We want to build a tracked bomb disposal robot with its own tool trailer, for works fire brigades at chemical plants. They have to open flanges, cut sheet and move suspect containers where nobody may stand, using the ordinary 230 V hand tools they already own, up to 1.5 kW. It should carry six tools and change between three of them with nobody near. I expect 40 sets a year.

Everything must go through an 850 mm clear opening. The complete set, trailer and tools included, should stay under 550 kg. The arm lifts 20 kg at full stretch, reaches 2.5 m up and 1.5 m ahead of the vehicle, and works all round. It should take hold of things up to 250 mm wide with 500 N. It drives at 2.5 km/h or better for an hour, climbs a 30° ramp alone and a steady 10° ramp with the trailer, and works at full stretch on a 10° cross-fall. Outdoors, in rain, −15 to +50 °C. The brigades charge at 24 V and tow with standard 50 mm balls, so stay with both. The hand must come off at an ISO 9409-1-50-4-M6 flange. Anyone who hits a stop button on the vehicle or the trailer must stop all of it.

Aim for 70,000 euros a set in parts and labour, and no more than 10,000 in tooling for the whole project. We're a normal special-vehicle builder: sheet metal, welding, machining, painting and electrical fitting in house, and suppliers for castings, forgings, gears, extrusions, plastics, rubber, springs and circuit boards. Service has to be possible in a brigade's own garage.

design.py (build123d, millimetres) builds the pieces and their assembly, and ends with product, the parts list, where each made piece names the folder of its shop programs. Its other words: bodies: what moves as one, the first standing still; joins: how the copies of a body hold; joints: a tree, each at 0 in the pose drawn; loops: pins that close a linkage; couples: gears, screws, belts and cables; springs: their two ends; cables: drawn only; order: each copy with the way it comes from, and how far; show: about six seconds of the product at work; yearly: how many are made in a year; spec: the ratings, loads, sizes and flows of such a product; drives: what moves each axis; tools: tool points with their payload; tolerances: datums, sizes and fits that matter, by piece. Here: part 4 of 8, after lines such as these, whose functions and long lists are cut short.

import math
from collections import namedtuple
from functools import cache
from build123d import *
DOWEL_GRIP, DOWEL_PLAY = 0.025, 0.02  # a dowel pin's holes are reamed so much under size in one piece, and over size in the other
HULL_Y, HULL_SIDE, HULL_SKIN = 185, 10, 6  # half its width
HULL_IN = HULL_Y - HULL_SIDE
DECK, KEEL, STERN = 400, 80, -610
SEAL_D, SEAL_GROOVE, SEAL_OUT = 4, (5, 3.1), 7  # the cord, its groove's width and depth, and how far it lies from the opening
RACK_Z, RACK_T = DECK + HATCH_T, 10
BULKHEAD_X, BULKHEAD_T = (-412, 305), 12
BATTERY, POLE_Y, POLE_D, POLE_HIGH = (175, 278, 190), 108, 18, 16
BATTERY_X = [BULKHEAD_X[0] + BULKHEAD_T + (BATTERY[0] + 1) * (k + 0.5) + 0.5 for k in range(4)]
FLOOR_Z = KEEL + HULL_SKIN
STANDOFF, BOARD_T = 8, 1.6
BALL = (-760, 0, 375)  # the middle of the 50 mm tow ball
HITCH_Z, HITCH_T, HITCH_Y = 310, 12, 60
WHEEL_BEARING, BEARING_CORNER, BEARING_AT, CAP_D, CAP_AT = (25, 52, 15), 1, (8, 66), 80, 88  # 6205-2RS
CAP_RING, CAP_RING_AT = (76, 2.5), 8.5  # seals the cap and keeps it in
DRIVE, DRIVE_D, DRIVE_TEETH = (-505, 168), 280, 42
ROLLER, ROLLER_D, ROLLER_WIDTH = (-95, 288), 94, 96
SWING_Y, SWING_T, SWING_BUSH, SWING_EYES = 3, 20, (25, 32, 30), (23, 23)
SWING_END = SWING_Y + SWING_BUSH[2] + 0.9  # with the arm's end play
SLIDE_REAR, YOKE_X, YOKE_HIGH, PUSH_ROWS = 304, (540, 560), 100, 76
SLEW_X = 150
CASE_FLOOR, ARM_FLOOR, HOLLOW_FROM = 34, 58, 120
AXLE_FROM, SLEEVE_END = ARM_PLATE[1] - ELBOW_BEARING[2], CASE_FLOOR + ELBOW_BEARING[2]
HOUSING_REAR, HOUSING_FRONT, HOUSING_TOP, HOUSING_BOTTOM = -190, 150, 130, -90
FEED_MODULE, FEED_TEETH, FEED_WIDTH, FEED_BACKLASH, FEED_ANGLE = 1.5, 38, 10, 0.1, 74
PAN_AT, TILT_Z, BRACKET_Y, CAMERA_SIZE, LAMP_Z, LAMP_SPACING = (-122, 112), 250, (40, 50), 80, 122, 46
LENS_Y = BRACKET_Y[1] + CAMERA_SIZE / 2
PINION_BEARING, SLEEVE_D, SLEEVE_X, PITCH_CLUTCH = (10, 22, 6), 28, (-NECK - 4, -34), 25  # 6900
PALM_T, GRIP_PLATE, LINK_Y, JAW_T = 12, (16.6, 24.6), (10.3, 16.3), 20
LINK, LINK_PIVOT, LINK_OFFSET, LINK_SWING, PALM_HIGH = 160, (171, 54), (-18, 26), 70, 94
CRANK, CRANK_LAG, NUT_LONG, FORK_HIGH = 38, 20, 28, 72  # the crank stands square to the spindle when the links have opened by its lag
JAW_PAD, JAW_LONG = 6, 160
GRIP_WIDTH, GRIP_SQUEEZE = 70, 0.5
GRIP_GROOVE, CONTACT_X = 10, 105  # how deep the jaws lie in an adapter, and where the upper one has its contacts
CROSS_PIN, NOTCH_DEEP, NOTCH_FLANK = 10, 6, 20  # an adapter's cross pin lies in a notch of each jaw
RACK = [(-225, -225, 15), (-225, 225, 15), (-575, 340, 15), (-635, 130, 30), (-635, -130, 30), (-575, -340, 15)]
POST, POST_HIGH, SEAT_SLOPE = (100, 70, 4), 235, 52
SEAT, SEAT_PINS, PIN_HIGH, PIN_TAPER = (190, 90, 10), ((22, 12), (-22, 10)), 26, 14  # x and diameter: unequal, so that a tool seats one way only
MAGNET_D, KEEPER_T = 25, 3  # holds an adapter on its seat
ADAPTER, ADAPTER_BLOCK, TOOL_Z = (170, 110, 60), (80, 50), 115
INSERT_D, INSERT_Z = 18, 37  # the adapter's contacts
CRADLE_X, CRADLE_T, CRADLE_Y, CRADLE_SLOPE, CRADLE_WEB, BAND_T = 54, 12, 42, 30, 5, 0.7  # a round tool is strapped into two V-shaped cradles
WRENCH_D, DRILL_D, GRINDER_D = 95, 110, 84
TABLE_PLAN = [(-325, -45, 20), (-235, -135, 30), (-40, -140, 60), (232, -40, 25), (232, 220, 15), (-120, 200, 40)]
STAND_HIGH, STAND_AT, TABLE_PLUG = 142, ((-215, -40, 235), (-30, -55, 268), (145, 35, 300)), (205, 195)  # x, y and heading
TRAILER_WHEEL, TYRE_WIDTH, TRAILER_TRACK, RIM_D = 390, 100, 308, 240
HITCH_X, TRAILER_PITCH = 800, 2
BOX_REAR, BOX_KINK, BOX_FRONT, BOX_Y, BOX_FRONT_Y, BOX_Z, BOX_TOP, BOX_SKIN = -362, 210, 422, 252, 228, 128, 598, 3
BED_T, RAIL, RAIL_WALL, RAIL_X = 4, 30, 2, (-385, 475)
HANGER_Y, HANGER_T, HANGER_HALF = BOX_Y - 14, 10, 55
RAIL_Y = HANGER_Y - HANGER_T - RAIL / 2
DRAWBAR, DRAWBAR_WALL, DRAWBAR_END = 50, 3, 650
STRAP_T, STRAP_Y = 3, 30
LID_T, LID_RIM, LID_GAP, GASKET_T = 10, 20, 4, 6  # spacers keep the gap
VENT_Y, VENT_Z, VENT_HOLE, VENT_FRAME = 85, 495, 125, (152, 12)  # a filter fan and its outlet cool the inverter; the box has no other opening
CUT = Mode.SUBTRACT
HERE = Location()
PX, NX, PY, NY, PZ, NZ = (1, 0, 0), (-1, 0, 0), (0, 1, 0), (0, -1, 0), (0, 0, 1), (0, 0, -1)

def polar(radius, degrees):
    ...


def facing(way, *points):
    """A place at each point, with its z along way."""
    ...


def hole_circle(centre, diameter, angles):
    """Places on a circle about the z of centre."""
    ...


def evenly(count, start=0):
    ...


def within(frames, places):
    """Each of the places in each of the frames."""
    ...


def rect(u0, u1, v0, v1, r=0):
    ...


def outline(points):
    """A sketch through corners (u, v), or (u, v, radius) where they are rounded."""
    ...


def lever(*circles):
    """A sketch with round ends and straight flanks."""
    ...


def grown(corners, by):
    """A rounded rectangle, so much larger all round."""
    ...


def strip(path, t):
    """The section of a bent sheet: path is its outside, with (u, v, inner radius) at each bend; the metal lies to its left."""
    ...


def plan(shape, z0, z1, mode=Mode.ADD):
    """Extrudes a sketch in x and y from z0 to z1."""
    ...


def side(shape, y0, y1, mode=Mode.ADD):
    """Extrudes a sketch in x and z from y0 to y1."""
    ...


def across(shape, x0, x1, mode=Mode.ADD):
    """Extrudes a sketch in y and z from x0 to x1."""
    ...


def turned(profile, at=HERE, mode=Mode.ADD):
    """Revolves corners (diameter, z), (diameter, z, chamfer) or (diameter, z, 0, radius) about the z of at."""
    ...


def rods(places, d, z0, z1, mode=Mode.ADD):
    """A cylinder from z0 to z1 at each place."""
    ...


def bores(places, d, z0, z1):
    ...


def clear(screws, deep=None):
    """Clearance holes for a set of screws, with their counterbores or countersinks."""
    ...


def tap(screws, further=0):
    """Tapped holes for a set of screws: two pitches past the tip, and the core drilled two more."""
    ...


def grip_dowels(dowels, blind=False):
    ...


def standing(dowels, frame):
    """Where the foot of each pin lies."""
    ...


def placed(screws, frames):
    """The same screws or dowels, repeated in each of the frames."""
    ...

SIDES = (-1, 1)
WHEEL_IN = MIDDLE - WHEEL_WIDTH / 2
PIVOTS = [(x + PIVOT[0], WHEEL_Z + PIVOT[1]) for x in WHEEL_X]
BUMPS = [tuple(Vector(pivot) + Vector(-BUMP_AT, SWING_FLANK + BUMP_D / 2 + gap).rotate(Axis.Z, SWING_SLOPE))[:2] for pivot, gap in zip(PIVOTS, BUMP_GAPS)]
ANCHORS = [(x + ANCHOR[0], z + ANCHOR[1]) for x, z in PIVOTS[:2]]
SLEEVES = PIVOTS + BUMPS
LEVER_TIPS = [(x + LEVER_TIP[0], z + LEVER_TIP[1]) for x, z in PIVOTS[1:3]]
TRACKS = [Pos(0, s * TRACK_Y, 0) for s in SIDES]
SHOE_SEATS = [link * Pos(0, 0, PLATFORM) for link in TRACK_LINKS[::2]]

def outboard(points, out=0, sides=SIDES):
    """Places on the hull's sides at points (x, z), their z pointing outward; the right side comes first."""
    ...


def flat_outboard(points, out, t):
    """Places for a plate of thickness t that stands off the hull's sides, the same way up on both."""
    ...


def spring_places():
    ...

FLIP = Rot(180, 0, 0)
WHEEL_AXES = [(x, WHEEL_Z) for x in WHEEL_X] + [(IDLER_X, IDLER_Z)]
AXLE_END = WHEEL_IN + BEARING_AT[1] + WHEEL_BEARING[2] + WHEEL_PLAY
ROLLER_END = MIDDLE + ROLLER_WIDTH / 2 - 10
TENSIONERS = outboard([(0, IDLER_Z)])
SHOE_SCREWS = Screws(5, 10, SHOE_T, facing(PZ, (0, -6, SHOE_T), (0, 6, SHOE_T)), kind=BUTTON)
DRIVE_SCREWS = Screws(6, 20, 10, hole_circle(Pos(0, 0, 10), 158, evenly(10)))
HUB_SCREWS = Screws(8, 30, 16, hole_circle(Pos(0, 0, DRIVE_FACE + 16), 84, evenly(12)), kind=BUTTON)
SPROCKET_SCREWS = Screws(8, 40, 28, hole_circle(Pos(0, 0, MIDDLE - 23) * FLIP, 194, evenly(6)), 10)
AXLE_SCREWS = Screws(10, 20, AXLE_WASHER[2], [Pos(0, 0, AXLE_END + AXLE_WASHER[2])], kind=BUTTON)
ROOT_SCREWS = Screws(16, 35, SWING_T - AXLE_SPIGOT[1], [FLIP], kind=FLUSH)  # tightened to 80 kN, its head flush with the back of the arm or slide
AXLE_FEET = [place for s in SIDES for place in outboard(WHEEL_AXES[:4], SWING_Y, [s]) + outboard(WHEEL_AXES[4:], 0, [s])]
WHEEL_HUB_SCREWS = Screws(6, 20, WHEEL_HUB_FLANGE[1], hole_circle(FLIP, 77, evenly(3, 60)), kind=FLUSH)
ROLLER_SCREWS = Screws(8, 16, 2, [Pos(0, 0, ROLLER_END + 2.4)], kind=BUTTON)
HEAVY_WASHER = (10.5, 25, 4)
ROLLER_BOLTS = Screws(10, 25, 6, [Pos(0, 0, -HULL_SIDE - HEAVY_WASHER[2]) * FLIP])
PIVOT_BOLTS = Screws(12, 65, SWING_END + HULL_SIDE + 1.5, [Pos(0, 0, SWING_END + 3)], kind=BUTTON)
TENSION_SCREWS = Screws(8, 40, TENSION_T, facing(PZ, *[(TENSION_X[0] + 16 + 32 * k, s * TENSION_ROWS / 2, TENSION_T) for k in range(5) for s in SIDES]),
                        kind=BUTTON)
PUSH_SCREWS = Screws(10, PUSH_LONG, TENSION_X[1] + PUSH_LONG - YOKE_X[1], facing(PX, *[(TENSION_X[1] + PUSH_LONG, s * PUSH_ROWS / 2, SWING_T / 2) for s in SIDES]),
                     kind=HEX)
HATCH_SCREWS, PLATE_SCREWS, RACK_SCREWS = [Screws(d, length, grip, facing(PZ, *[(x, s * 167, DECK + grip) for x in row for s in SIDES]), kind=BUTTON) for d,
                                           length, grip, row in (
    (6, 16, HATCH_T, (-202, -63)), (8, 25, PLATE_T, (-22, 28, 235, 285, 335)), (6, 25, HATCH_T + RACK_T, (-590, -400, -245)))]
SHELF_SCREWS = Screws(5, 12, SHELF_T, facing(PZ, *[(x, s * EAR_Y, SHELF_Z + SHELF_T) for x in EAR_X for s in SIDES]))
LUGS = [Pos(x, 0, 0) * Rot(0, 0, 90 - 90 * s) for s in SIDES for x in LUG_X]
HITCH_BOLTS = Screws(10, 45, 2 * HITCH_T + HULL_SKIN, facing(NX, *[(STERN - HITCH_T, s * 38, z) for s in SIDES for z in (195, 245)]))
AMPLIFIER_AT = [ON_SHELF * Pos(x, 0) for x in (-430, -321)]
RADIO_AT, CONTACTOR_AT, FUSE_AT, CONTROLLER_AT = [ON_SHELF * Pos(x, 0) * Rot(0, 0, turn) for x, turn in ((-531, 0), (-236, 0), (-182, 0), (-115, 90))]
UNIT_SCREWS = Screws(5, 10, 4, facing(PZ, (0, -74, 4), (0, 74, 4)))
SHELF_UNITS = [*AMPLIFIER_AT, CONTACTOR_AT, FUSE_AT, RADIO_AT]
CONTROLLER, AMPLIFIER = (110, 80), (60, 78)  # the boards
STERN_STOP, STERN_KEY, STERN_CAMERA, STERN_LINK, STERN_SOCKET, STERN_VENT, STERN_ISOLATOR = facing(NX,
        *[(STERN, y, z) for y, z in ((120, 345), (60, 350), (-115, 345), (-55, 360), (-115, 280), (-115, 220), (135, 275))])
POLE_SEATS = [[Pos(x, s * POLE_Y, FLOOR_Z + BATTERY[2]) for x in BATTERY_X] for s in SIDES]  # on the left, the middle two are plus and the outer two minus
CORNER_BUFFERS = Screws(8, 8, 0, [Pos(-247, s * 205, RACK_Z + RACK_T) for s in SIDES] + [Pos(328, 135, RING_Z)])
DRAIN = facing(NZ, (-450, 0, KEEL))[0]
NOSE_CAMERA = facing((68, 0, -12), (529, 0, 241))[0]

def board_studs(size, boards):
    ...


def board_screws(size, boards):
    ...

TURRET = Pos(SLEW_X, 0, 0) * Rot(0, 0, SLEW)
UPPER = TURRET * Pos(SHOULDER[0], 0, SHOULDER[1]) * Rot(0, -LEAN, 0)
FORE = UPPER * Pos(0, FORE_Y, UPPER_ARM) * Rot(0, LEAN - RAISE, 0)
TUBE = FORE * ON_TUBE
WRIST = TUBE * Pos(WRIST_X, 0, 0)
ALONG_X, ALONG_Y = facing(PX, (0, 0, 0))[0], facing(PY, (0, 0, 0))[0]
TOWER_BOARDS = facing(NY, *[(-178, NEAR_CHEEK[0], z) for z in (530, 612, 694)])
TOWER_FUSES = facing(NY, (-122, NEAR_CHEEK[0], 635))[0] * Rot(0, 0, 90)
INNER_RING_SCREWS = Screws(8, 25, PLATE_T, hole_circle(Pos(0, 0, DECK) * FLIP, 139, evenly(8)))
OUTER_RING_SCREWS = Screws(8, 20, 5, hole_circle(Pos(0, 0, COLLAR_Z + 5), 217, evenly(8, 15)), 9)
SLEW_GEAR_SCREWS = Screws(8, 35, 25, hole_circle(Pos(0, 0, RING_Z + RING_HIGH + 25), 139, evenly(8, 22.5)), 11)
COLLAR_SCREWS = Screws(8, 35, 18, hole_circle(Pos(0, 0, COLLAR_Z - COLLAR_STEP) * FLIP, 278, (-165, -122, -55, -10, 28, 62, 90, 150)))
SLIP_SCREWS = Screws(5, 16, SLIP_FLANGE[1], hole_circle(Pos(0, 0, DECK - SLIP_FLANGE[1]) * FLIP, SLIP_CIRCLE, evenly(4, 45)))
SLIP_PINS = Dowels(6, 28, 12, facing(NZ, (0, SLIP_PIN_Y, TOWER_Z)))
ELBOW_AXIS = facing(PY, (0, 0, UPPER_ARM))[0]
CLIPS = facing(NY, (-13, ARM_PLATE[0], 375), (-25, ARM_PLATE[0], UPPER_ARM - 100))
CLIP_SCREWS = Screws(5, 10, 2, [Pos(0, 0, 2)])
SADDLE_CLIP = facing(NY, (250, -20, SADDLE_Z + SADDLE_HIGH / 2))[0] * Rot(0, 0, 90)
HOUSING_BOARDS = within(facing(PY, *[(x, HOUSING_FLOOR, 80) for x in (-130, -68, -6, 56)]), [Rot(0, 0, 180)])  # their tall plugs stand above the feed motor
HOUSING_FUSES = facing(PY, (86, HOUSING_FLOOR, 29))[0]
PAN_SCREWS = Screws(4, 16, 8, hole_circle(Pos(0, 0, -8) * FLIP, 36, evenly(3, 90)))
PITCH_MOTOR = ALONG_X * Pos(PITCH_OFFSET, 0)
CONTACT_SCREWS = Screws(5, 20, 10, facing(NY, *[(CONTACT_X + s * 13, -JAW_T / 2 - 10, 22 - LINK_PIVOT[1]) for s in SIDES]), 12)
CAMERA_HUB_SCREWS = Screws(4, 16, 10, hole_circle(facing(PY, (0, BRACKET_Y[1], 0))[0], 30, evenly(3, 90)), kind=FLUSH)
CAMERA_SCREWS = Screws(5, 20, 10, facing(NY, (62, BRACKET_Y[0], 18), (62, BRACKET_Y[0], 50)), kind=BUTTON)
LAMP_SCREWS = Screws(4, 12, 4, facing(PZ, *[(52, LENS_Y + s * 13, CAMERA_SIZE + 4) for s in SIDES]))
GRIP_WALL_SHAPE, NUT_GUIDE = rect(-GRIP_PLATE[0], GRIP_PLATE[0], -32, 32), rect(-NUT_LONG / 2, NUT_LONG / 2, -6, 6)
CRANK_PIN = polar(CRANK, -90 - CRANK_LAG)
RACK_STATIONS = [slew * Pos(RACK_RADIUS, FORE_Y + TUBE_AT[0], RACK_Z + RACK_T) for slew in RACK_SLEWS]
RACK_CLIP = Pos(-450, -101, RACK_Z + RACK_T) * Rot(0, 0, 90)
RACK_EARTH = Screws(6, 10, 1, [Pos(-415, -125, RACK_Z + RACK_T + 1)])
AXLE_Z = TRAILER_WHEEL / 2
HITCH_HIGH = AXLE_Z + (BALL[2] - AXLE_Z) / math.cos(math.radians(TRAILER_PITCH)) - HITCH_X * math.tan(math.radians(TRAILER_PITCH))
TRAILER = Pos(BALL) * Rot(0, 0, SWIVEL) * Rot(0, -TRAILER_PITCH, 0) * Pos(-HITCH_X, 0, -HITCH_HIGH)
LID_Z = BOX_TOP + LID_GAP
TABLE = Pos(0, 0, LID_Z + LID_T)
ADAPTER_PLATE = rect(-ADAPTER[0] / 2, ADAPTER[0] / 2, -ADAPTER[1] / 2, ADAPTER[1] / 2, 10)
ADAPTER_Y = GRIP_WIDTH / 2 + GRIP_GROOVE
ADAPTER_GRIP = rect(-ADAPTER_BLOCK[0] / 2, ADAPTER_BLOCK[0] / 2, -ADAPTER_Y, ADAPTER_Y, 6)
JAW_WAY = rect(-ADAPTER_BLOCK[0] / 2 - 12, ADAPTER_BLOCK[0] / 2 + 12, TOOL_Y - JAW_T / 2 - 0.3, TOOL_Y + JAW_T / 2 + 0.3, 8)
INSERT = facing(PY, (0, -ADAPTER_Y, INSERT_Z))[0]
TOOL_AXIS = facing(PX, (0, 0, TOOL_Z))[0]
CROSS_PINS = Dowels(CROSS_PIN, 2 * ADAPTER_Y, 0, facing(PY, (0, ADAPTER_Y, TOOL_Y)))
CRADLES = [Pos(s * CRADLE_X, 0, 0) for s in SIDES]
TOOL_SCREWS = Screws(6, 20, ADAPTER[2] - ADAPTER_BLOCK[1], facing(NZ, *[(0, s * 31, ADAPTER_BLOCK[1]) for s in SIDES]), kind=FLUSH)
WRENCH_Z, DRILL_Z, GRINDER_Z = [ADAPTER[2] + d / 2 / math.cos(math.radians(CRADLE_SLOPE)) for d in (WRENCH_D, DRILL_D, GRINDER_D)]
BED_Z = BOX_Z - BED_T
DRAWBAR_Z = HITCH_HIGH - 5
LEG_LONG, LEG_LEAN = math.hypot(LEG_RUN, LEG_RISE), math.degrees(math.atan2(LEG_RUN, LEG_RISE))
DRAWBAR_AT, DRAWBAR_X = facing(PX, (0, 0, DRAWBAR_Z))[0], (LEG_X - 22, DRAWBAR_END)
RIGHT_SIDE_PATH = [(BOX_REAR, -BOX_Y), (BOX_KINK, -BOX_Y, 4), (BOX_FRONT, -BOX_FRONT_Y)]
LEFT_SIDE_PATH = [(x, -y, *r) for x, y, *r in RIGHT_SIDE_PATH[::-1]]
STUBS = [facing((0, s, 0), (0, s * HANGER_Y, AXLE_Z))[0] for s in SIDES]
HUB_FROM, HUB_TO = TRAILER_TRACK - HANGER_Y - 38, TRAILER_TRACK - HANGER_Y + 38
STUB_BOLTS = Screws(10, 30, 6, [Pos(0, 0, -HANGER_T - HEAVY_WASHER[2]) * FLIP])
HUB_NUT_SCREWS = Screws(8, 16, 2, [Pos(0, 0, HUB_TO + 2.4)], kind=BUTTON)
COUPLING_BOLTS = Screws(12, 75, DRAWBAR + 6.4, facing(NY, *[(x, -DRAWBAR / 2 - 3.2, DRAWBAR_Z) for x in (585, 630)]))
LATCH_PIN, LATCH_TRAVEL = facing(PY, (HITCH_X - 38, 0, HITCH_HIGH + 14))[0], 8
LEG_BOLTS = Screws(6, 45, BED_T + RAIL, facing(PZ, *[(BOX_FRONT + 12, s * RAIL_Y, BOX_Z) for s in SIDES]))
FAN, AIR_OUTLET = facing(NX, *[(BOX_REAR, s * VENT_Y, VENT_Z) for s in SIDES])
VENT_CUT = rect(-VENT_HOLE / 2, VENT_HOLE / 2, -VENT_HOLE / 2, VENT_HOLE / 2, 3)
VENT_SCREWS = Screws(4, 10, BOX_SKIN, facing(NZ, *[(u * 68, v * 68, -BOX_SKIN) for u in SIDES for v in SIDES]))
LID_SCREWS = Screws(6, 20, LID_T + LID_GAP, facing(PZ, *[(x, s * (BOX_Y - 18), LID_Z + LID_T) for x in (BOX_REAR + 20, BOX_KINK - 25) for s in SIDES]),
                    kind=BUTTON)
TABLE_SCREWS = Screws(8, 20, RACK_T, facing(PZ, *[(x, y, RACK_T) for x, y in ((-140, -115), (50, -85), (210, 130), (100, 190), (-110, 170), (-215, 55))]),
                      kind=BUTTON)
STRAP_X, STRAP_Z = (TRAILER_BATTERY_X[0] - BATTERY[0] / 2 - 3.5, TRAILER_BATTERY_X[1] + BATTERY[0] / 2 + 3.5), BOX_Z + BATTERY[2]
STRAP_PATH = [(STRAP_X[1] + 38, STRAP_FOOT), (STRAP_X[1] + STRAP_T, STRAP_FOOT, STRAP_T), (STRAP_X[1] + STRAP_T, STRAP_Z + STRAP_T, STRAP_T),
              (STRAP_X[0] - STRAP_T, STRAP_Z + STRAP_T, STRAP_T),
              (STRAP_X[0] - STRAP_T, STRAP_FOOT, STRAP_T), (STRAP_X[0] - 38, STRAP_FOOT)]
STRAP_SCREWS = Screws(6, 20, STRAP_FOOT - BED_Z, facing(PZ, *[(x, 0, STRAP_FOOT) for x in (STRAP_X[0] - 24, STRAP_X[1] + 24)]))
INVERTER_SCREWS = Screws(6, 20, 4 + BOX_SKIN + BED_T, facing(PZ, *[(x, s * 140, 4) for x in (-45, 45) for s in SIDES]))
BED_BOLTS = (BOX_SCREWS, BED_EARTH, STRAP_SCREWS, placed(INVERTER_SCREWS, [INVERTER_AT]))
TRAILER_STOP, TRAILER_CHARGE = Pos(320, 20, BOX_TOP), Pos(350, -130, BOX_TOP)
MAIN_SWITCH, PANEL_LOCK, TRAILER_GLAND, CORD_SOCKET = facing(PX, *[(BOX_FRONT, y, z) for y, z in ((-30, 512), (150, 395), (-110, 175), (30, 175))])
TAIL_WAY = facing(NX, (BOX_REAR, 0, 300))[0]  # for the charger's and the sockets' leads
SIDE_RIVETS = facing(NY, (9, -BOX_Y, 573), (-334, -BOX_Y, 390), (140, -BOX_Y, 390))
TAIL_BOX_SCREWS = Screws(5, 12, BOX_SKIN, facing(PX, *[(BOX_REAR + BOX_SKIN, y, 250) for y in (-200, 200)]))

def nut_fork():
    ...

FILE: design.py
def make_gripper_nut():
    with BuildPart() as nut:
        side(nut_fork(), -JAW_T / 2, JAW_T / 2)
        side(NUT_GUIDE, -GRIP_PLATE[1], GRIP_PLATE[1])
        bores([ALONG_X], 12, -NUT_LONG / 2, NUT_LONG / 2)
    return nut.part


def link(cranked):
    thick = LINK_Y[1] - LINK_Y[0]
    with BuildPart() as plate:
        side(lever((0, 0, 13 if cranked else 10), (LINK, 0, 10)), 0, thick)
        if cranked:
            side(lever((0, 0, 12), (*CRANK_PIN, 8)), 0, thick)
            bores(facing(PY, (CRANK_PIN[0], 0, CRANK_PIN[1])), 8 - DOWEL_GRIP, 0, thick)
        bores(facing(PY, (0, 0, 0), (LINK, 0, 0)), 10 - DOWEL_GRIP, 0, thick)
    return plate.part


@cache
def make_main_link():
    return link(True)


@cache
def make_guide_link():
    return link(False)


@cache
def make_jaw():
    face, flare = JAW_PAD - LINK_PIVOT[1], math.tan(math.radians(NOTCH_FLANK))
    mouth = CROSS_PIN / 2 + (GRIP_GROOVE + GRIP_SQUEEZE - JAW_PAD) * flare  # the flanks let go of the pin as the jaws swing open and back
    notch = [(CONTACT_X + s * (mouth - deep * flare), face + deep, 1) for s, deep in ((-1, 0), (-1, NOTCH_DEEP), (1, NOTCH_DEEP), (1, 0))]
    with BuildPart() as jaw:
        side([(-12, -14, 10), (36, -14, 12), (66, face, 6), *notch, (JAW_LONG, face, 2), (JAW_LONG, face + 12, 6), (105, -12, 30), (0, 40, 20), (-38, 40, 13)],
             -JAW_T / 2, JAW_T / 2)
        bores(facing(PY, (0, 0, 0), (LINK_OFFSET[0], 0, LINK_OFFSET[1])), 12, -JAW_T / 2, JAW_T / 2)
        tap(CONTACT_SCREWS)
    return jaw.part


def make_contact_head():
    """Its sprung pins meet the adapter's insert as the jaws close."""
    with BuildPart() as head:
        side(rect(CONTACT_X - 23, CONTACT_X + 23, GRIP_GROOVE + GRIP_SQUEEZE - LINK_PIVOT[1], 34 - LINK_PIVOT[1], 3), -JAW_T / 2 - 22, -JAW_T / 2)
        clear(CONTACT_SCREWS)
    return head.part


@cache
def make_jaw_pad():
    with BuildPart() as pad:
        plan(rect(70, JAW_LONG - 3, -JAW_T / 2, JAW_T / 2, 2), -LINK_PIVOT[1], JAW_PAD - LINK_PIVOT[1])
        bores([Pos(CONTACT_X, 0, -LINK_PIVOT[1])], CROSS_PIN + 4, 0, JAW_PAD)
    return pad.part


# ---------------------------------------------------------------- Overview camera
def make_pan_base():
    with BuildPart() as base:
        turned([(12, 0), (54, 0), (54, 18, 1), (30, 18), (30, 40), (36, 40), (36, 46), (12, 46)])
        tap(PAN_SCREWS)
    return base.part


def make_pan_head():
    tilt = TILT_Z - HOUSING_TOP
    with BuildPart() as head:
        side([(-42, 20, 4), (42, 20, 4), (42, tilt + 26, 14), (-42, tilt + 26, 14)], -32, 32)
        rods(facing(NX, (-42, -20, 70), (-42, -20, 100)), 14, 0, 8)  # its connectors
        turned([(0, 20), (30.1, 20), (30.1, 39.9), (36.1, 39.9), (36.1, 46.1), (0, 46.1)], mode=CUT)
        turned([(0, 8), (30.1, 8), (30.1, 14.1), (24.1, 14.1), (24.1, 32), (0, 32)], facing(PY, (0, 0, tilt))[0], CUT)
    return head.part


def make_tilt_hub():
    with BuildPart() as hub:
        turned([(0, 8.1), (30, 8.1), (30, 14), (24, 14), (24, 32.5), (40, 32.5), (40, 40), (0, 40)], ALONG_Y)
        tap(CAMERA_HUB_SCREWS._replace(length=15))
    return hub.part


def make_camera_bracket():
    with BuildPart() as bracket:
        side([(-24, -24, 20), (30, -24, 10), (78, 2, 8), (78, 66, 8), (-24, 66, 8)], *BRACKET_Y)
        clear(CAMERA_HUB_SCREWS)
        clear(CAMERA_SCREWS)
    return bracket.part


def make_zoom_camera():
    near, far = BRACKET_Y[1], BRACKET_Y[1] + CAMERA_SIZE
    with BuildPart() as camera:
        across(rect(near, far, 0, CAMERA_SIZE, 12), -38, 180)
        across(rect(near, far, 30, 124, 10), -38, 30)
        across(rect(near + 5, far - 5, 5, CAMERA_SIZE - 5, 8), 168, 180, CUT)
        rods(facing(PX, (168, LENS_Y, 46)), 46, 0, 5)
        tap(CAMERA_SCREWS)
        tap(LAMP_SCREWS)
    return camera.part


def lamp_axes():
    return facing(PX, *[(0, LENS_Y + k * LAMP_SPACING, LAMP_Z) for k in (-1, 0, 1)])


def make_lamp_head():
    half = [(22, CAMERA_SIZE + 2), (LAMP_SPACING + 8, LAMP_Z - 8, 6), (LAMP_SPACING + 8, LAMP_Z + 26, 16)]
    with BuildPart() as head:
        plan(rect(42, 125, LENS_Y - 22, LENS_Y + 22, 4), CAMERA_SIZE, CAMERA_SIZE + 4)
        across([(LENS_Y + p[0], *p[1:]) for p in half] + [(LENS_Y - p[0], *p[1:]) for p in half[::-1]], 66, 138)
        rods(lamp_axes(), 42, 80, 160)
        with Locations(facing(PX, (75, LENS_Y, LAMP_Z + 30))):
            Torus(12, 3)
        bores(lamp_axes(), 36, 155, 160)
        clear(LAMP_SCREWS)
    return head.part


@cache
def make_lamp_lens():
    with BuildPart() as lens:
        turned([(0, 155), (36, 155), (36, 159), (24, 162), (0, 163)])
    return lens.part


def make_microphone():
    with BuildPart() as microphone:
        turned([(0, 155), (36, 155), (36, 158), (14, 158), (12, 166, 1), (0, 166)])
    return microphone.part


# ---------------------------------------------------------------- Tool racks
def make_rack_plate():
    with BuildPart() as plate:
        plan(RACK, RACK_Z, RACK_Z + RACK_T)
        clear(RACK_SCREWS)
        tap(placed(CLIP_SCREWS, [RACK_CLIP]))
        tap(RACK_EARTH)
        tap(CORNER_BUFFERS._replace(seats=CORNER_BUFFERS.seats[:2]))
        bores(RACK_STATIONS[::2], 12.5, -RACK_T, 0)  # drains
    return plate.part


@cache
def make_rack_post():
    with BuildPart() as post:
        box_tube(*POST, 0, POST_HIGH + POST[0])
        split(bisect_by=Plane(Pos(0, 0, POST_HIGH) * Rot(0, SEAT_SLOPE, 0)), keep=Keep.BOTTOM)
    return post.part


@cache
def make_tool_seat():
    long, wide, thick = SEAT
    with BuildPart() as seat:
        plan(rect(-long / 2, long / 2, -wide / 2, wide / 2, 8), 0, thick)
        for x, d in SEAT_PINS:
            bores([Pos(x, 0)], d, 0, thick)
        bores([HERE], MAGNET_D + 0.2, 0, thick)
    return seat.part


@cache
def make_seat_pin(k):
    """Its long point finds a hole that lies 5 aside."""
    d, top = SEAT_PINS[k][1] + 0.035, SEAT[2] + PIN_HIGH
    with BuildPart() as pin:
        turned([(0, 0), (d, 0, 0.6), (d, top - PIN_TAPER), (2, top), (0, top)])
    return pin.part


@cache
def make_tool_stand():
    rise = math.tan(math.radians(SEAT_SLOPE))
    with BuildPart() as stand:
        side([(-55, 0), (55, 0), (55, STAND_HIGH - 55 * rise), (-55, STAND_HIGH + 55 * rise)], -4, 4)
        for x in (-22, 22):
            side(lever((x, 32, 15), (x, STAND_HIGH - x * rise - 44, 15)), -4, 4, CUT)
    return stand.part


def make_tool_table():
    with BuildPart() as table:
        plan(TABLE_PLAN, 0, RACK_T)
        bores([Pos(TABLE_PLUG)], 20, 0, RACK_T)
        clear(TABLE_SCREWS)
    return table.part


@cache
def make_tool_adapter():
    """The jaws come from behind and close into its grooves, over the ends of its cross pin."""
    with BuildPart() as adapter:
        plan(ADAPTER_PLATE, ADAPTER_BLOCK[1], ADAPTER[2])
        plan(ADAPTER_GRIP, 0, ADAPTER_BLOCK[1])
        side(JAW_WAY, -ADAPTER_Y, -GRIP_WIDTH / 2, CUT)
        side(JAW_WAY, GRIP_WIDTH / 2, ADAPTER_Y, CUT)
        for x, d in SEAT_PINS:
            turned([(0, 0), (d + 3.5, 0), (d + 0.5, 1.5), (d + 0.5, PIN_HIGH + 2), (0, PIN_HIGH + 2)], Pos(x, 0), CUT)
        bores([HERE], MAGNET_D + 0.2, 0, KEEPER_T)
        bores([INSERT], INSERT_D, 0, 2 * ADAPTER_Y)
        grip_dowels(CROSS_PINS)
        clear(placed(TOOL_SCREWS, CRADLES))
    return adapter.part


@cache
def make_tool_cradle():
    rise = math.tan(math.radians(CRADLE_SLOPE))
    half = [(CRADLE_Y, ADAPTER[2]), (CRADLE_Y, ADAPTER[2] + CRADLE_Y * rise, 3), (CRADLE_WEB / rise, ADAPTER[2] + CRADLE_WEB, 5)]
    with BuildPart() as cradle:
        across(half + [(-y, *rest) for y, *rest in half[::-1]], -CRADLE_T / 2, CRADLE_T / 2)
        tap(TOOL_SCREWS)
    return cradle.part


@cache
def make_band(*rounds):
    """A worm-drive clamp, taut round an adapter's plate and the rounds (y, z, radius) of its tool."""
    half, under = ADAPTER[1] / 2, ADAPTER_BLOCK[1]
    circles = [(1 - half, under + 1, 1), (half - 1, under + 1, 1), *rounds]
    with BuildPart() as clamp:
        across(lever(*[(y, z, r + BAND_T) for y, z, r in circles]), -CRADLE_T / 2, CRADLE_T / 2)
        rods(facing(PY, (0, 0, under - 5)), 9, -14, 14)
        across(lever(*circles), -CRADLE_T / 2, CRADLE_T / 2, CUT)
        across(rect(-half, half, under, ADAPTER[2]), -CRADLE_T / 2, CRADLE_T / 2, CUT)
    return clamp.part


def make_slim_band(d, z):
    """Round a tool that is narrower than the plate."""
    y, top = ADAPTER[1] / 2 - 1, ADAPTER[2] - 1
    return make_band((y, top, 1), (0, z, d / 2), (-y, top, 1))


def make_humped_band():
    """Round the drill and its switch box."""
    motor = (0, DRILL_Z, DRILL_D / 2)
    return make_band(motor, (18, DRILL_Z + 54, 12), (-18, DRILL_Z + 54, 12), motor)


def make_frame_band(*top):
    """Round a trailer tool's guard frame, and round what stands on it."""
    half = [(46, ADAPTER[2] + 10, 10), (46, TOOL_Z + 40, 10), *top]
    return make_band(*half, *[(-y, z, r) for y, z, r in half[::-1]])


def wrench_body(mode=Mode.ADD):
    across(rect(-54, 54, TOOL_Z - 52, TOOL_Z + 48, 30), -257, -92, mode)


def make_wrench_motor():
    with BuildPart() as motor:
        wrench_body()
        chamfer(motor.faces().sort_by(Axis.X)[0].edges(), 10)
    return motor.part


def make_wrench_grip():
    with BuildPart() as grip:
        plan(rect(-182, -112, -24, 14, 6), TOOL_Z + 48, TOOL_Z + 56)
        plan([(-157, -54), (-157, -104, 6), (-102, -118, 6), (-94, -54)], TOOL_Z - 20, TOOL_Z + 18)
        across([(-54, TOOL_Z + 14), (-54, TOOL_Z + 18), (-24, TOOL_Z + 48), (-24, TOOL_Z + 56), (-62, TOOL_Z + 56, 30), (-62, TOOL_Z + 14)], -157, -117)
        wrench_body(CUT)
    return grip.part


def make_wrench_head():
    with BuildPart() as head:
        turned([(0, -92), (108, -92), (108, -66, 3), (WRENCH_D, -62), (WRENCH_D, 62), (84, 82), (56, 90), (0, 90)], facing(PX, (0, 0, WRENCH_Z))[0])
        bores([Pos(-78, 0, WRENCH_Z + 54)], 12, -5, 0)  # the seat of its side handle
    return head.part


def make_wrench_socket():
    with BuildPart() as socket:
        turned([(0, 90), (50, 90), (50, 98), (58, 100), (58, 133), (44, 166, 2), (0, 166)], facing(PX, (0, 0, WRENCH_Z))[0])
        across([(u, WRENCH_Z + v) for u, v in (polar(16, angle) for angle in evenly(6))], 140, 166, CUT)
    return socket.part


def make_drill_motor():
    with BuildPart() as motor:
        turned([(0, -68), (DRILL_D, -68, 7), (DRILL_D, 112), (0, 112)], facing(PX, (0, 0, DRILL_Z))[0])
        across(rect(-30, 30, DRILL_Z, DRILL_Z + 66, 12), 25, 108)
    return motor.part


def make_drill_head():
    with BuildPart() as head:
        turned([(0, 112), (112, 112), (112, 134, 3), (84, 150), (72, 195), (50, 205), (50, 245), (32, 264), (0, 264)], facing(PX, (0, 0, DRILL_Z))[0])
    return head.part


def make_grinder_motor():
    with BuildPart() as motor:
        turned([(0, -62), (GRINDER_D, -62), (GRINDER_D, 160), (66, 185), (0, 185)], facing(PX, (0, 0, GRINDER_Z))[0])
    return motor.part


def make_grinder_switch_box():
    with BuildPart() as box:
        across(rect(-42, 42, GRINDER_Z - 44, GRINDER_Z + 62, 10), -128, -62)
    return box.part


def caged_motor(front):
    """The motor of a trailer tool in its guard frame."""
    across(rect(-56, 56, ADAPTER[2], TOOL_Z + 50, 10), -120, front)
    across(rect(-38, 38, TOOL_Z, TOOL_Z + 72, 10), -105, -15)
    for x in (-80, -20):
        across(rect(-62, 62, ADAPTER[2], TOOL_Z + 56, 8), x, x + 14)


def make_hammer_drill():
    with BuildPart() as drill:
        caged_motor(62)
        turned([(0, 62), (66, 62), (60, 105), (48, 110), (42, 150), (20, 170), (0, 170)], TOOL_AXIS)
    return drill.part


def make_cutoff_saw():
    with BuildPart() as saw:
        caged_motor(95)
    return saw.part


def make_cutoff_guard():
    with BuildPart() as guard:
        turned([(0, 0), (28, 0), (28, 6), (120, 6), (120, 22, 2), (110, 22), (110, 16), (40, 16), (36, 22), (0, 22)], Pos(75, 0, TOOL_Z + 50))
    return guard.part


def make_sheet_shear():
    with BuildPart() as shear:
        caged_motor(62)
        side([(62, TOOL_Z - 35), (105, TOOL_Z - 35, 8), (120, TOOL_Z + 10, 8), (62, TOOL_Z + 30)], -30, 30)
    return shear.part


# ---------------------------------------------------------------- Trailer
def box_plan(inset):
    slant = (BOX_Y - BOX_FRONT_Y) / (BOX_FRONT - BOX_KINK)
    half = [(BOX_REAR + inset, BOX_Y - inset), (BOX_KINK, BOX_Y - inset), (BOX_FRONT - inset, BOX_FRONT_Y - inset + slant * inset)]
    return [(x, -y) for x, y in half] + half[::-1]


def make_trailer_bed():
    half = [(-405, 250, 20), (-250, 345, 40), (-205, 345, 6), (-205, BOX_Y), (205, BOX_Y), (205, 345, 6), (350, 325, 60), (RAIL_X[1] + 5, 235, 20)]
    with BuildPart() as bed:
        plan([(p[0], -p[1], *p[2:]) for p in half] + half[::-1], BED_Z, BOX_Z)  # its wings guard the wheels
        for s in SIDES:
            plan(rect(-HANGER_HALF - 0.3, HANGER_HALF + 0.3, s * (HANGER_Y - HANGER_T), s * (HANGER_Y + 0.6)), BED_Z, BOX_Z, CUT)
        for screws in (*BED_BOLTS, LEG_BOLTS):
            clear(screws)
    return bed.part


def box_tube(long, wide, wall, z0, z1):
    plan(rect(-long / 2, long / 2, -wide / 2, wide / 2, 2 * wall), z0, z1)
    plan(rect(wall - long / 2, long / 2 - wall, wall - wide / 2, wide / 2 - wall, wall), z0, z1, CUT)


@cache
def make_trailer_rail():
    with BuildPart() as rail:
        box_tube(RAIL, RAIL, RAIL_WALL, *RAIL_X)
        clear(placed(LEG_BOLTS, [facing(PX, (0, RAIL_Y, BED_Z - RAIL / 2))[0].inverse()]))
    return rail.part


@cache
def make_cross_rail():
    with BuildPart() as rail:
        box_tube(RAIL, RAIL, RAIL_WALL, RAIL / 2 - RAIL_Y, RAIL_Y - RAIL / 2)
    return rail.part


@cache
def make_drawbar_leg():
    with BuildPart() as leg:
        box_tube(RAIL, RAIL, RAIL_WALL, -RAIL, LEG_LONG + RAIL)
        split(bisect_by=Plane(Rot(0, -LEG_LEAN, 0)), keep=Keep.TOP)
        split(bisect_by=Plane(Pos(0, 0, LEG_LONG) * Rot(0, 90 - LEG_LEAN, 0)), keep=Keep.BOTTOM)
    return leg.part


def make_drawbar():
    with BuildPart() as bar:
        box_tube(DRAWBAR, DRAWBAR, DRAWBAR_WALL, *DRAWBAR_X)
        clear(placed(COUPLING_BOLTS, [DRAWBAR_AT.inverse()]))
    return bar.part


@cache
def make_axle_hanger():
    """Passes through the bed and is welded to the rail's flank."""
    half = [(HANGER_HALF, BED_Z - RAIL - AXLE_Z), (HANGER_HALF, BOX_Z - AXLE_Z), (22, 26, 15)]
    with BuildPart() as hanger:
        plan(half + [(-u, *rest) for u, *rest in half[::-1]], -HANGER_T, 0)
        bores([HERE], 16.5, -HANGER_T, 0)
    return hanger.part


@cache
def make_trailer_axle():
    with BuildPart() as axle:
        turned([(0, -8), (16.3, -8, 0.5), (16.3, 0), (35, 0), (35, HUB_FROM - 0.4, 1), (19.96, HUB_FROM - 0.4), (19.96, HUB_TO + 0.4, 1), (0, HUB_TO + 0.4)])
        tap(STUB_BOLTS)
        tap(HUB_NUT_SCREWS)
    return axle.part


@cache
def make_trailer_rim():
    middle = (HUB_FROM + HUB_TO) / 2
    half = [(RIM_D, 42), (RIM_D, 38), (RIM_D - 24, 34), (RIM_D - 36, 14)]
    with BuildPart() as rim:
        turned([(20, HUB_FROM), (52, HUB_FROM), (52, middle - 4), (RIM_D - 44, middle - 4), (RIM_D - 32, middle - 36), *[(d, middle - z) for d, z in half],
                *[(d, middle + z) for d, z in half[::-1]],
                (RIM_D - 16, middle + 42), (RIM_D - 32, middle + 34), (RIM_D - 46, middle + 6), (150, middle + 4), (90, middle + 20), (52, middle + 22),
                (52, HUB_TO, 1), (20, HUB_TO)])
        rods(hole_circle(Pos(0, 0, middle), 165, evenly(4, 20)), 13, 0, 11)  # the bolts between the rim's halves
    return rim.part


@cache
def make_hub_cap():
    with BuildPart() as cap:
        turned([(51.96, HUB_TO - 10), (55, HUB_TO - 10), (55, HUB_TO + 6), (40, HUB_TO + 12), (0, HUB_TO + 13), (0, HUB_TO + 11), (40, HUB_TO + 10),
                (51.96, HUB_TO + 5)])
    return cap.part


@cache
def make_trailer_tyre():
    middle = (HUB_FROM + HUB_TO) / 2
    half = [(RIM_D - 36, 14), (RIM_D - 24, 34), (RIM_D, 38), (RIM_D + 24, 46), (RIM_D + 70, TYRE_WIDTH / 2), (TRAILER_WHEEL - 34, 48), (TRAILER_WHEEL - 8, 38),
            (TRAILER_WHEEL, 16)]
    with BuildPart() as tyre:
        turned([(d, middle - z) for d, z in half] + [(d, middle + z) for d, z in half[::-1]])
        with Locations(*[Rot(0, 0, angle + 3.75 * s) * Pos(TRAILER_WHEEL / 2, 0, middle + s * 32) for angle in evenly(24) for s in SIDES]):
            Box(24, 14, 50, mode=CUT)
    return tyre.part


def make_coupling_head():
    half = DRAWBAR / 2
    with BuildPart() as head:
        side([(560, DRAWBAR_Z - half), (HITCH_X - 14, DRAWBAR_Z - half), (HITCH_X - 8, HITCH_HIGH - 12), (HITCH_X + 34, HITCH_HIGH - 12, 4),
              (HITCH_X + 34, HITCH_HIGH + 32, 26), (700, DRAWBAR_Z + half + 3.2), (560, DRAWBAR_Z + half + 3.2)], -half - 3.2, half + 3.2)
        across(rect(-half - 0.2, half + 0.2, DRAWBAR_Z - half, DRAWBAR_Z + half + 0.2), 560, HITCH_X - 45, CUT)
        side(rect(HITCH_X - 72, HITCH_X - 14, HITCH_HIGH - 40, HITCH_HIGH + 22), -8.2, 8.2, CUT)
        side(rect(HITCH_X - 72, HITCH_X - 24, HITCH_HIGH, HITCH_HIGH + 40), -8.2, 8.2, CUT)
        side(lever(*[(LATCH_PIN.position.X - back, LATCH_PIN.position.Z, 5.05) for back in (0, LATCH_TRAVEL)]), -half - 4, half + 4, CUT)
        with Locations((HITCH_X, 0, HITCH_HIGH)):
            Sphere(25.1, mode=CUT)
        turned([(0, -40), (56, -40), (50.2, 0), (0, 0)], Pos(HITCH_X, 0, HITCH_HIGH), CUT)
        clear(COUPLING_BOLTS)
    return head.part


def make_coupling_latch():
    """Its spring keeps it shut under the ball, and its handle draws it back."""
    x, z = HITCH_X, HITCH_HIGH
    with BuildPart() as latch:
        side([(x - 48, z - 20, 4), (x - 20, z - 20), (x - 20, z - 8), (x - 27, z + 4), (x - 27, z + 30), (x - 48, z + 30)], -8, 8)
        side(strip([(x - 28, z + 28), (x - 50, z + 100, 14), (x - 152, z + 100, 8), (x - 152, z + 66)], 12), -8, 8)
        rods([LATCH_PIN], 10, -DRAWBAR / 2 - 3.2, DRAWBAR / 2 + 3.2)
        with Locations((x, 0, z)):
            Sphere(25.6, mode=CUT)
    return latch.part


def make_cord_socket():
    """Angled: its mouth looks up."""
    with BuildPart() as socket:
        turned([(0, -14), (22, -14), (22, 0), (34, 0), (34, 56, 4), (0, 56)])
        rods(facing(PY, (0, 0, 38)), 32, 0, 26)
    return socket.part


def make_box_floor():
    with BuildPart() as floor:
        plan(box_plan(BOX_SKIN), BOX_Z, BOX_Z + BOX_SKIN)
        plan(rect(STRAP_X[0] + 3, STRAP_X[1] - 3, -BATTERY[1] / 2 - 0.5, BATTERY[1] / 2 + 0.5, 5), BOX_Z, BOX_Z + BOX_SKIN, CUT)  # seats the batteries
        for s in SIDES:
            plan(rect(-64, 64, s * (BOX_Y - 32), s * BOX_Y), BOX_Z, BOX_Z + BOX_SKIN, CUT)
        for screws in BED_BOLTS:
            clear(screws)
    return floor.part


def box_side(s):
    with BuildPart() as panel:
        plan(strip(LEFT_SIDE_PATH if s > 0 else RIGHT_SIDE_PATH, BOX_SKIN), BOX_Z, BOX_TOP)
        bores([STUBS[s > 0]], 40, 0, 20)
        if s < 0:
            bores(SIDE_RIVETS, 4, -BOX_SKIN, 0)
    return panel.part


def make_right_side():
    return box_side(-1)


def make_left_side():
    return box_side(1)


def make_box_rear():
    with BuildPart() as panel:
        across(rect(BOX_SKIN - BOX_Y, BOX_Y - BOX_SKIN, BOX_Z, BOX_TOP), BOX_REAR, BOX_REAR + BOX_SKIN)
        clear(TAIL_BOX_SCREWS)
        bores([TAIL_WAY], 28, -BOX_SKIN, 0)
        for vent in (FAN, AIR_OUTLET):
            extrude(vent * outline(VENT_CUT), amount=BOX_SKIN, dir=PX, mode=CUT)
        clear(placed(VENT_SCREWS, [FAN, AIR_OUTLET]))
    return panel.part


def make_filter_vent(deep):
    """A bought grille on its gasket: the slats slope down and out, with the filter mat behind them; y points down."""
    size, thick = VENT_FRAME
    with BuildPart() as vent:
        plan(rect(-size / 2, size / 2, -size / 2, size / 2, 6), 0, thick)
        plan(grown(VENT_CUT, -0.5), -deep, 0)
        for y in range(-48, 49, 12):
            across([(y - 2, thick), (y + 6, thick), (y - 2, 3), (y - 10, 3)], -56, 56, CUT)
        tap(VENT_SCREWS)
    return vent.part


def make_box_front():
    half = box_plan(BOX_SKIN)[3][1] - 0.4
    with BuildPart() as panel:
        across(rect(-half, half, BOX_Z, BOX_TOP), BOX_FRONT - BOX_SKIN, BOX_FRONT)
        bores([MAIN_SWITCH, PANEL_LOCK, TRAILER_GLAND, CORD_SOCKET], 22.5, -BOX_SKIN, 0)
    return panel.part


def make_box_top():
    with BuildPart() as top:
        plan(box_plan(BOX_SKIN), BOX_TOP - 6, BOX_TOP)
        plan(rect(BOX_REAR + 35, BOX_KINK - 10, 32 - BOX_Y, BOX_Y - 32, 15), BOX_TOP - 6, BOX_TOP, CUT)
        bores([TRAILER_STOP], 22.5, -6, 0)
        bores([TRAILER_CHARGE], 20, -6, 0)
        tap(LID_SCREWS)
    return top.part


def make_lid_gasket():
    """Drawn free: the lid squeezes it down to the spacers."""
    with BuildPart() as gasket:
        plan(rect(BOX_REAR + 5, BOX_KINK + 8, 3 - BOX_Y, BOX_Y - 3, 10), BOX_TOP, BOX_TOP + GASKET_T)
        plan(rect(BOX_REAR + 35, BOX_KINK - 10, 32 - BOX_Y, BOX_Y - 32, 15), BOX_TOP, BOX_TOP + GASKET_T, CUT)
        bores(LID_SCREWS.seats, 12.5, -LID_SCREWS.grip, 0)
    return gasket.part


def make_trailer_lid():
    with BuildPart() as lid:
        plan(rect(BOX_REAR - LID_RIM, BOX_KINK + LID_RIM + 15, -BOX_Y - LID_RIM, BOX_Y + LID_RIM, 20), LID_Z, LID_Z + LID_T)
        clear(LID_SCREWS)
        tap(placed(TABLE_SCREWS, [TABLE]))
    return lid.part


def make_battery_strap():
    with BuildPart() as strap:
        side(strip(STRAP_PATH, STRAP_T), -STRAP_Y, STRAP_Y)
        clear(STRAP_SCREWS)
    return strap.part


def make_inverter():
    with BuildPart() as inverter:
        plan(rect(-60, 60, -150, 150, 5), 0, 4)
        plan(rect(-60, 60, -125, 125, 8), 0, 280)
        clear(INVERTER_SCREWS)
    return inverter.part


def make_tail_box():
    with BuildPart() as box:
        across(rect(-BOX_Y + 4, BOX_Y - 4, BOX_Z + 8, 360, 8), BOX_REAR - 34, BOX_REAR)
        tap(TAIL_BOX_SCREWS)
    return box.part


@cache
def make_tail_lamp():
    with BuildPart() as lamp:
        plan(rect(BOX_REAR - 32, BOX_REAR - 2, -35, 35, 5), 360, 408)
    return lamp.part


@cache
def make_label(long, high):
    with BuildPart() as label:
        plan(rect(-long / 2, long / 2, -high / 2, high / 2, 3), 0, 0.8)
    return label.part


@cache
def make_rivet():
    with BuildPart() as rivet:
        turned([(0, -BOX_SKIN - 3), (4.08, -BOX_SKIN - 3), (4.08, 0), (11, 0), (10, 1), (5, 1.8), (0, 1.8)])
    return rivet.part


@cache
def make_switch_plate():
    with BuildPart() as plate:
        plan(rect(-36, 36, -40, 36, 5), 0, 16)
        rods([HERE], 22, -40, 0)
    return plate.part


@cache
def make_switch_knob():
    with BuildPart() as knob:
        rods([HERE], 54, 16, 26)
        plan(rect(-8, 8, -30, 27, 5), 26, 44)
    return knob.part


# ---------------------------------------------------------------- Where each copy lies, and what it rides on
HANDS = ("right", "left")

DRIVES = [place * Rot(0, 0, 180) for place in outboard([DRIVE])]
AMPLIFIERS = within([TURRET], TOWER_BOARDS) + within([FORE], HOUSING_BOARDS)
FEED_PHASE = Rot(0, 0, 2 * FEED_ANGLE + 180 + 180 / FEED_TEETH)
DRIVE_BODIES = [f"{hand} drive wheel" for hand in HANDS]
ROLLER_BODIES = [f"{hand} return roller" for hand in HANDS]
ARM_BODIES = [f"{hand} swing arm {k}" for hand in HANDS for k in (1, 2, 3, 4)]
WHEEL_BODIES = [f"{hand} {wheel}" for hand in HANDS for wheel in ("road wheel 1", "road wheel 2", "road wheel 3", "road wheel 4", "idler")]
AXLE_BODIES = [*ARM_BODIES[:4], "hull", *ARM_BODIES[4:], "hull"]
LINK_BODIES = [f"{finger} {link} link" for finger in ("upper", "lower") for link in ("main", "guide")]
AMPLIFIER_BODIES = ["turret"] * len(TOWER_BOARDS) + ["forearm"] * len(HOUSING_BOARDS)
CORD_CLIPS, CLIP_BODIES = [*within([UPPER], CLIPS), RACK_CLIP, TUBE * SADDLE_CLIP], ["upper arm", "upper arm", "hull", "forearm"]
FUSE_BLOCKS = [TURRET * TOWER_FUSES, FORE * HOUSING_FUSES]
ELBOW_BEARINGS = [UPPER * axis * Pos(0, 0, y) for axis, y in ((ALONG_Y, CASE_FLOOR), (ELBOW_AXIS, AXLE_FROM), (ELBOW_AXIS, CASE_FLOOR))]
PINION_BEARINGS = [WRIST * PITCH_MOTOR * Pos(0, 0, x) for x in (SLEEVE_X[0], SLEEVE_X[1] - PINION_BEARING[2])]
CORD_PLUG = CORD_SOCKET * facing(PY, (0, 26, 38))[0]
TOOL_BODIES = ["held tool", "drill", "grinder", "hammer drill", "cut-off saw", "sheet shear"]

COPIES = {
    # Hull
    "Hull side": ("hull", [Pos(0, -HULL_Y, 0), Pos(0, HULL_IN, 0)]),
    "Belly": ("hull", [HERE]),
    "Nose": ("hull", [HERE]),
    "Deck frame": ("hull", [HERE]),
    "Bulkhead": ("hull", [Pos(x, 0, 0) for x in BULKHEAD_X]),
    "Right stringer": ("hull", [HERE]),
    "Left stringer": ("hull", [HERE]),
    "Battery guide": ("hull", [Pos(0, s * (BATTERY[1] / 2 + 9), 0) for s in SIDES]),
    "Battery lug": ("hull", LUGS),
    "Hatch": ("hull", [HERE]),
    "Hatch screw": ("hull", HATCH_SCREWS.seats),
    "Hatch seal": ("hull", [Pos(0, 0, DECK - SEAL_GROOVE[1] + SEAL_D / 2)]),
    "Turret plate seal": ("hull", [Pos(0, 0, DECK - SEAL_GROOVE[1] + SEAL_D / 2)]),
    "Hitch bracket": ("hull", [HERE]),
    "Hitch plate": ("hull", [HERE]),
    "Hitch bolt": ("hull", HITCH_BOLTS.seats),
    "Hitch nut": ("hull", [seat * Pos(0, 0, -HITCH_BOLTS.grip) * FLIP for seat in HITCH_BOLTS.seats]),
    "Tow ball": ("hull", [Pos(BALL)]),
    "Tow ball nut": ("hull", [Pos(BALL[0], 0, HITCH_Z - HITCH_T) * FLIP]),
    "Stop button": (["hull", "trailer"], [STERN_STOP, TRAILER * TRAILER_STOP * Pos(0, 0, 1)]),
    "Stop button nut": (["hull", "trailer"], [STERN_STOP * Pos(0, 0, -HULL_SKIN) * FLIP, TRAILER * TRAILER_STOP * Pos(0, 0, -6) * FLIP]),
    "Drive camera": ("hull", [STERN_CAMERA, NOSE_CAMERA]),
    "Charge socket": (["hull", "trailer"], [STERN_SOCKET, TRAILER * TRAILER_CHARGE]),
    "Vent": ("hull", [STERN_VENT]),
    "Drain plug": ("hull", [DRAIN]),
    "Isolator": ("hull", [STERN_ISOLATOR]),
    "Isolator knob": ("hull", [STERN_ISOLATOR]),
    "Trailer socket": ("hull", [STERN_LINK]),
    "Trailer plug": ("hull", [STERN_LINK]),
    "Corner buffer": ("hull", CORNER_BUFFERS.seats),
    "Battery": ("hull", [Pos(x, 0, FLOOR_Z) for x in BATTERY_X]),
    "Battery fuse": ("hull", [POLE_SEATS[1][1], POLE_SEATS[1][2] * Rot(0, 0, 180)]),
    "Pole clamp": ("hull", POLE_SEATS[0] + POLE_SEATS[1][::3]),
    "Shelf": ("hull", [HERE]),
    "Shelf screw": ("hull", SHELF_SCREWS.seats),
    "Battery buffer": ("hull", [Pos(BATTERY_X[0], s * 45, FLOOR_Z + BATTERY[2]) for s in SIDES]),
    "Track amplifier": ("hull", AMPLIFIER_AT),
    "Main contactor": ("hull", [CONTACTOR_AT]),
    "Fuse holder": ("hull", [FUSE_AT]),
    "Radio": ("hull", [RADIO_AT]),
    "Unit screw": ("hull", within(SHELF_UNITS, UNIT_SCREWS.seats)),
    "Controller board": ("hull", [CONTROLLER_AT * Pos(0, 0, STANDOFF)]),
    "Controller standoff": ("hull", board_studs(CONTROLLER, [CONTROLLER_AT]).seats),
    "Controller screw": ("hull", board_screws(CONTROLLER, [CONTROLLER_AT]).seats),
    # Running gear
    "Track drive": ("hull", DRIVES),
    "Track drive output": (DRIVE_BODIES, DRIVES),
    "Track drive screw": ("hull", within(DRIVES, DRIVE_SCREWS.seats)),
    "Drive hub": (DRIVE_BODIES, DRIVES),
    "Drive sprocket": (DRIVE_BODIES, DRIVES),
    "Guide disc": (DRIVE_BODIES, DRIVES),
    "Sprocket screw": (DRIVE_BODIES, within(DRIVES, SPROCKET_SCREWS.seats)),
    "Hub screw": (DRIVE_BODIES, within(DRIVES, HUB_SCREWS.seats)),
    "Pivot sleeve": ("hull", outboard(SLEEVES)),
    "Pivot boss": ("hull", outboard(SLEEVES)),
    "Pivot bolt": ("hull", within(outboard(SLEEVES), PIVOT_BOLTS.seats)),
    "Pivot washer": ("hull", outboard(SLEEVES, SWING_END)),
    "Swing arm": ([ARM_BODIES[k] for k in (0, 3, 4, 7)], flat_outboard(PIVOTS[::3], SWING_Y, SWING_T)),
    "Bell crank": ([ARM_BODIES[k] for k in (1, 2, 5, 6)], flat_outboard(PIVOTS[1:3], SWING_Y, SWING_T)),
    "Pivot bush": (ARM_BODIES, outboard(PIVOTS, SWING_Y)),
    "Wheel axle": (ARM_BODIES, outboard(WHEEL_AXES[:4])),
    "Lever pin": ([ARM_BODIES[k] for k in (1, 2, 5, 6)], outboard(LEVER_TIPS)),
    "Hull pin": ("hull", outboard(ANCHORS)),
    "Bump ring": ("hull", outboard(BUMPS, SWING_Y)),
    "Suspension spring": ("hull", spring_places()),
    "Tension block": ("hull", TENSIONERS),
    "Tension block screw": ("hull", within(TENSIONERS, TENSION_SCREWS.seats)),
    "Tension slide": ("hull", TENSIONERS),
    "Tension screw": ("hull", within(TENSIONERS, PUSH_SCREWS.seats)),
    "Tension nut": ("hull", within(TENSIONERS, facing(PX, *[(YOKE_X[1], s * PUSH_ROWS / 2, SWING_T / 2) for s in SIDES]))),
    "Idler axle": ("hull", outboard(WHEEL_AXES[4:])),
    "Axle root screw": (AXLE_BODIES, within(AXLE_FEET, ROOT_SCREWS.seats)),
    "Road wheel": (WHEEL_BODIES, outboard(WHEEL_AXES, WHEEL_IN)),
    "Wheel hub": (WHEEL_BODIES, outboard(WHEEL_AXES, WHEEL_IN)),
    "Wheel hub screw": (WHEEL_BODIES, within(outboard(WHEEL_AXES, WHEEL_IN), WHEEL_HUB_SCREWS.seats)),
    "Wheel seal": (WHEEL_BODIES, outboard(WHEEL_AXES, WHEEL_IN + 0.5)),
    "Wheel bearing inner ring": (AXLE_BODIES, within(outboard(WHEEL_AXES, WHEEL_IN), [Pos(0, 0, z) for z in BEARING_AT])),
    "Wheel bearing outer ring": (WHEEL_BODIES, within(outboard(WHEEL_AXES, WHEEL_IN), [Pos(0, 0, z) for z in BEARING_AT])),
    "Axle washer": (AXLE_BODIES, outboard(WHEEL_AXES, AXLE_END)),
    "Axle screw": (AXLE_BODIES, within(outboard(WHEEL_AXES), AXLE_SCREWS.seats)),
    "Wheel cap": (WHEEL_BODIES, outboard(WHEEL_AXES, WHEEL_IN + CAP_AT)),
    "Cap ring": (WHEEL_BODIES, outboard(WHEEL_AXES, WHEEL_IN + CAP_AT + CAP_RING_AT)),
    "Roller axle": ("hull", outboard([ROLLER])),
    "Roller bolt": ("hull", within(outboard([ROLLER]), ROLLER_BOLTS.seats)),
    "Roller bolt washer": ("hull", outboard([ROLLER], -HULL_SIDE - HEAVY_WASHER[2])),
    "Return roller": (ROLLER_BODIES, outboard([ROLLER])),
    "Roller washer": ("hull", outboard([ROLLER], ROLLER_END + 0.4)),
    "Roller screw": ("hull", within(outboard([ROLLER]), ROLLER_SCREWS.seats)),
    "Track chain": ("hull", TRACKS),
    "Track shoe": ("hull", within(TRACKS, SHOE_SEATS)),
    "Track pad": ("hull", within(TRACKS, SHOE_SEATS)),
    "Shoe screw": ("hull", within(within(TRACKS, SHOE_SEATS), SHOE_SCREWS.seats)),
    # Turret
    "Turret plate": ("hull", [HERE]),
    "Turret plate screw": ("hull", PLATE_SCREWS.seats),
    "Slewing ring inner": ("hull", [Pos(SLEW_X, 0, 0)]),
    "Slewing ring outer": ("turret", [TURRET]),
    "Inner ring screw": ("hull", within([Pos(SLEW_X, 0, 0)], INNER_RING_SCREWS.seats)),
    "Outer ring screw": ("turret", within([TURRET], OUTER_RING_SCREWS.seats)),
    "Slew gear": ("hull", [Pos(SLEW_X, 0, 0)]),
    "Slew gear screw": ("hull", within([Pos(SLEW_X, 0, 0)], SLEW_GEAR_SCREWS.seats)),
    "Slew slip ring": ("hull", [Pos(SLEW_X, 0, 0)]),
    "Slew slip ring rotor": ("turret", [TURRET]),
    "Slip ring screw": ("hull", within([Pos(SLEW_X, 0, 0)], SLIP_SCREWS.seats)),
    "Slip ring pin": ("turret", standing(SLIP_PINS, TURRET)),
    "Turret collar": ("turret", [TURRET]),
    "Collar screw": ("turret", within([TURRET], COLLAR_SCREWS.seats)),
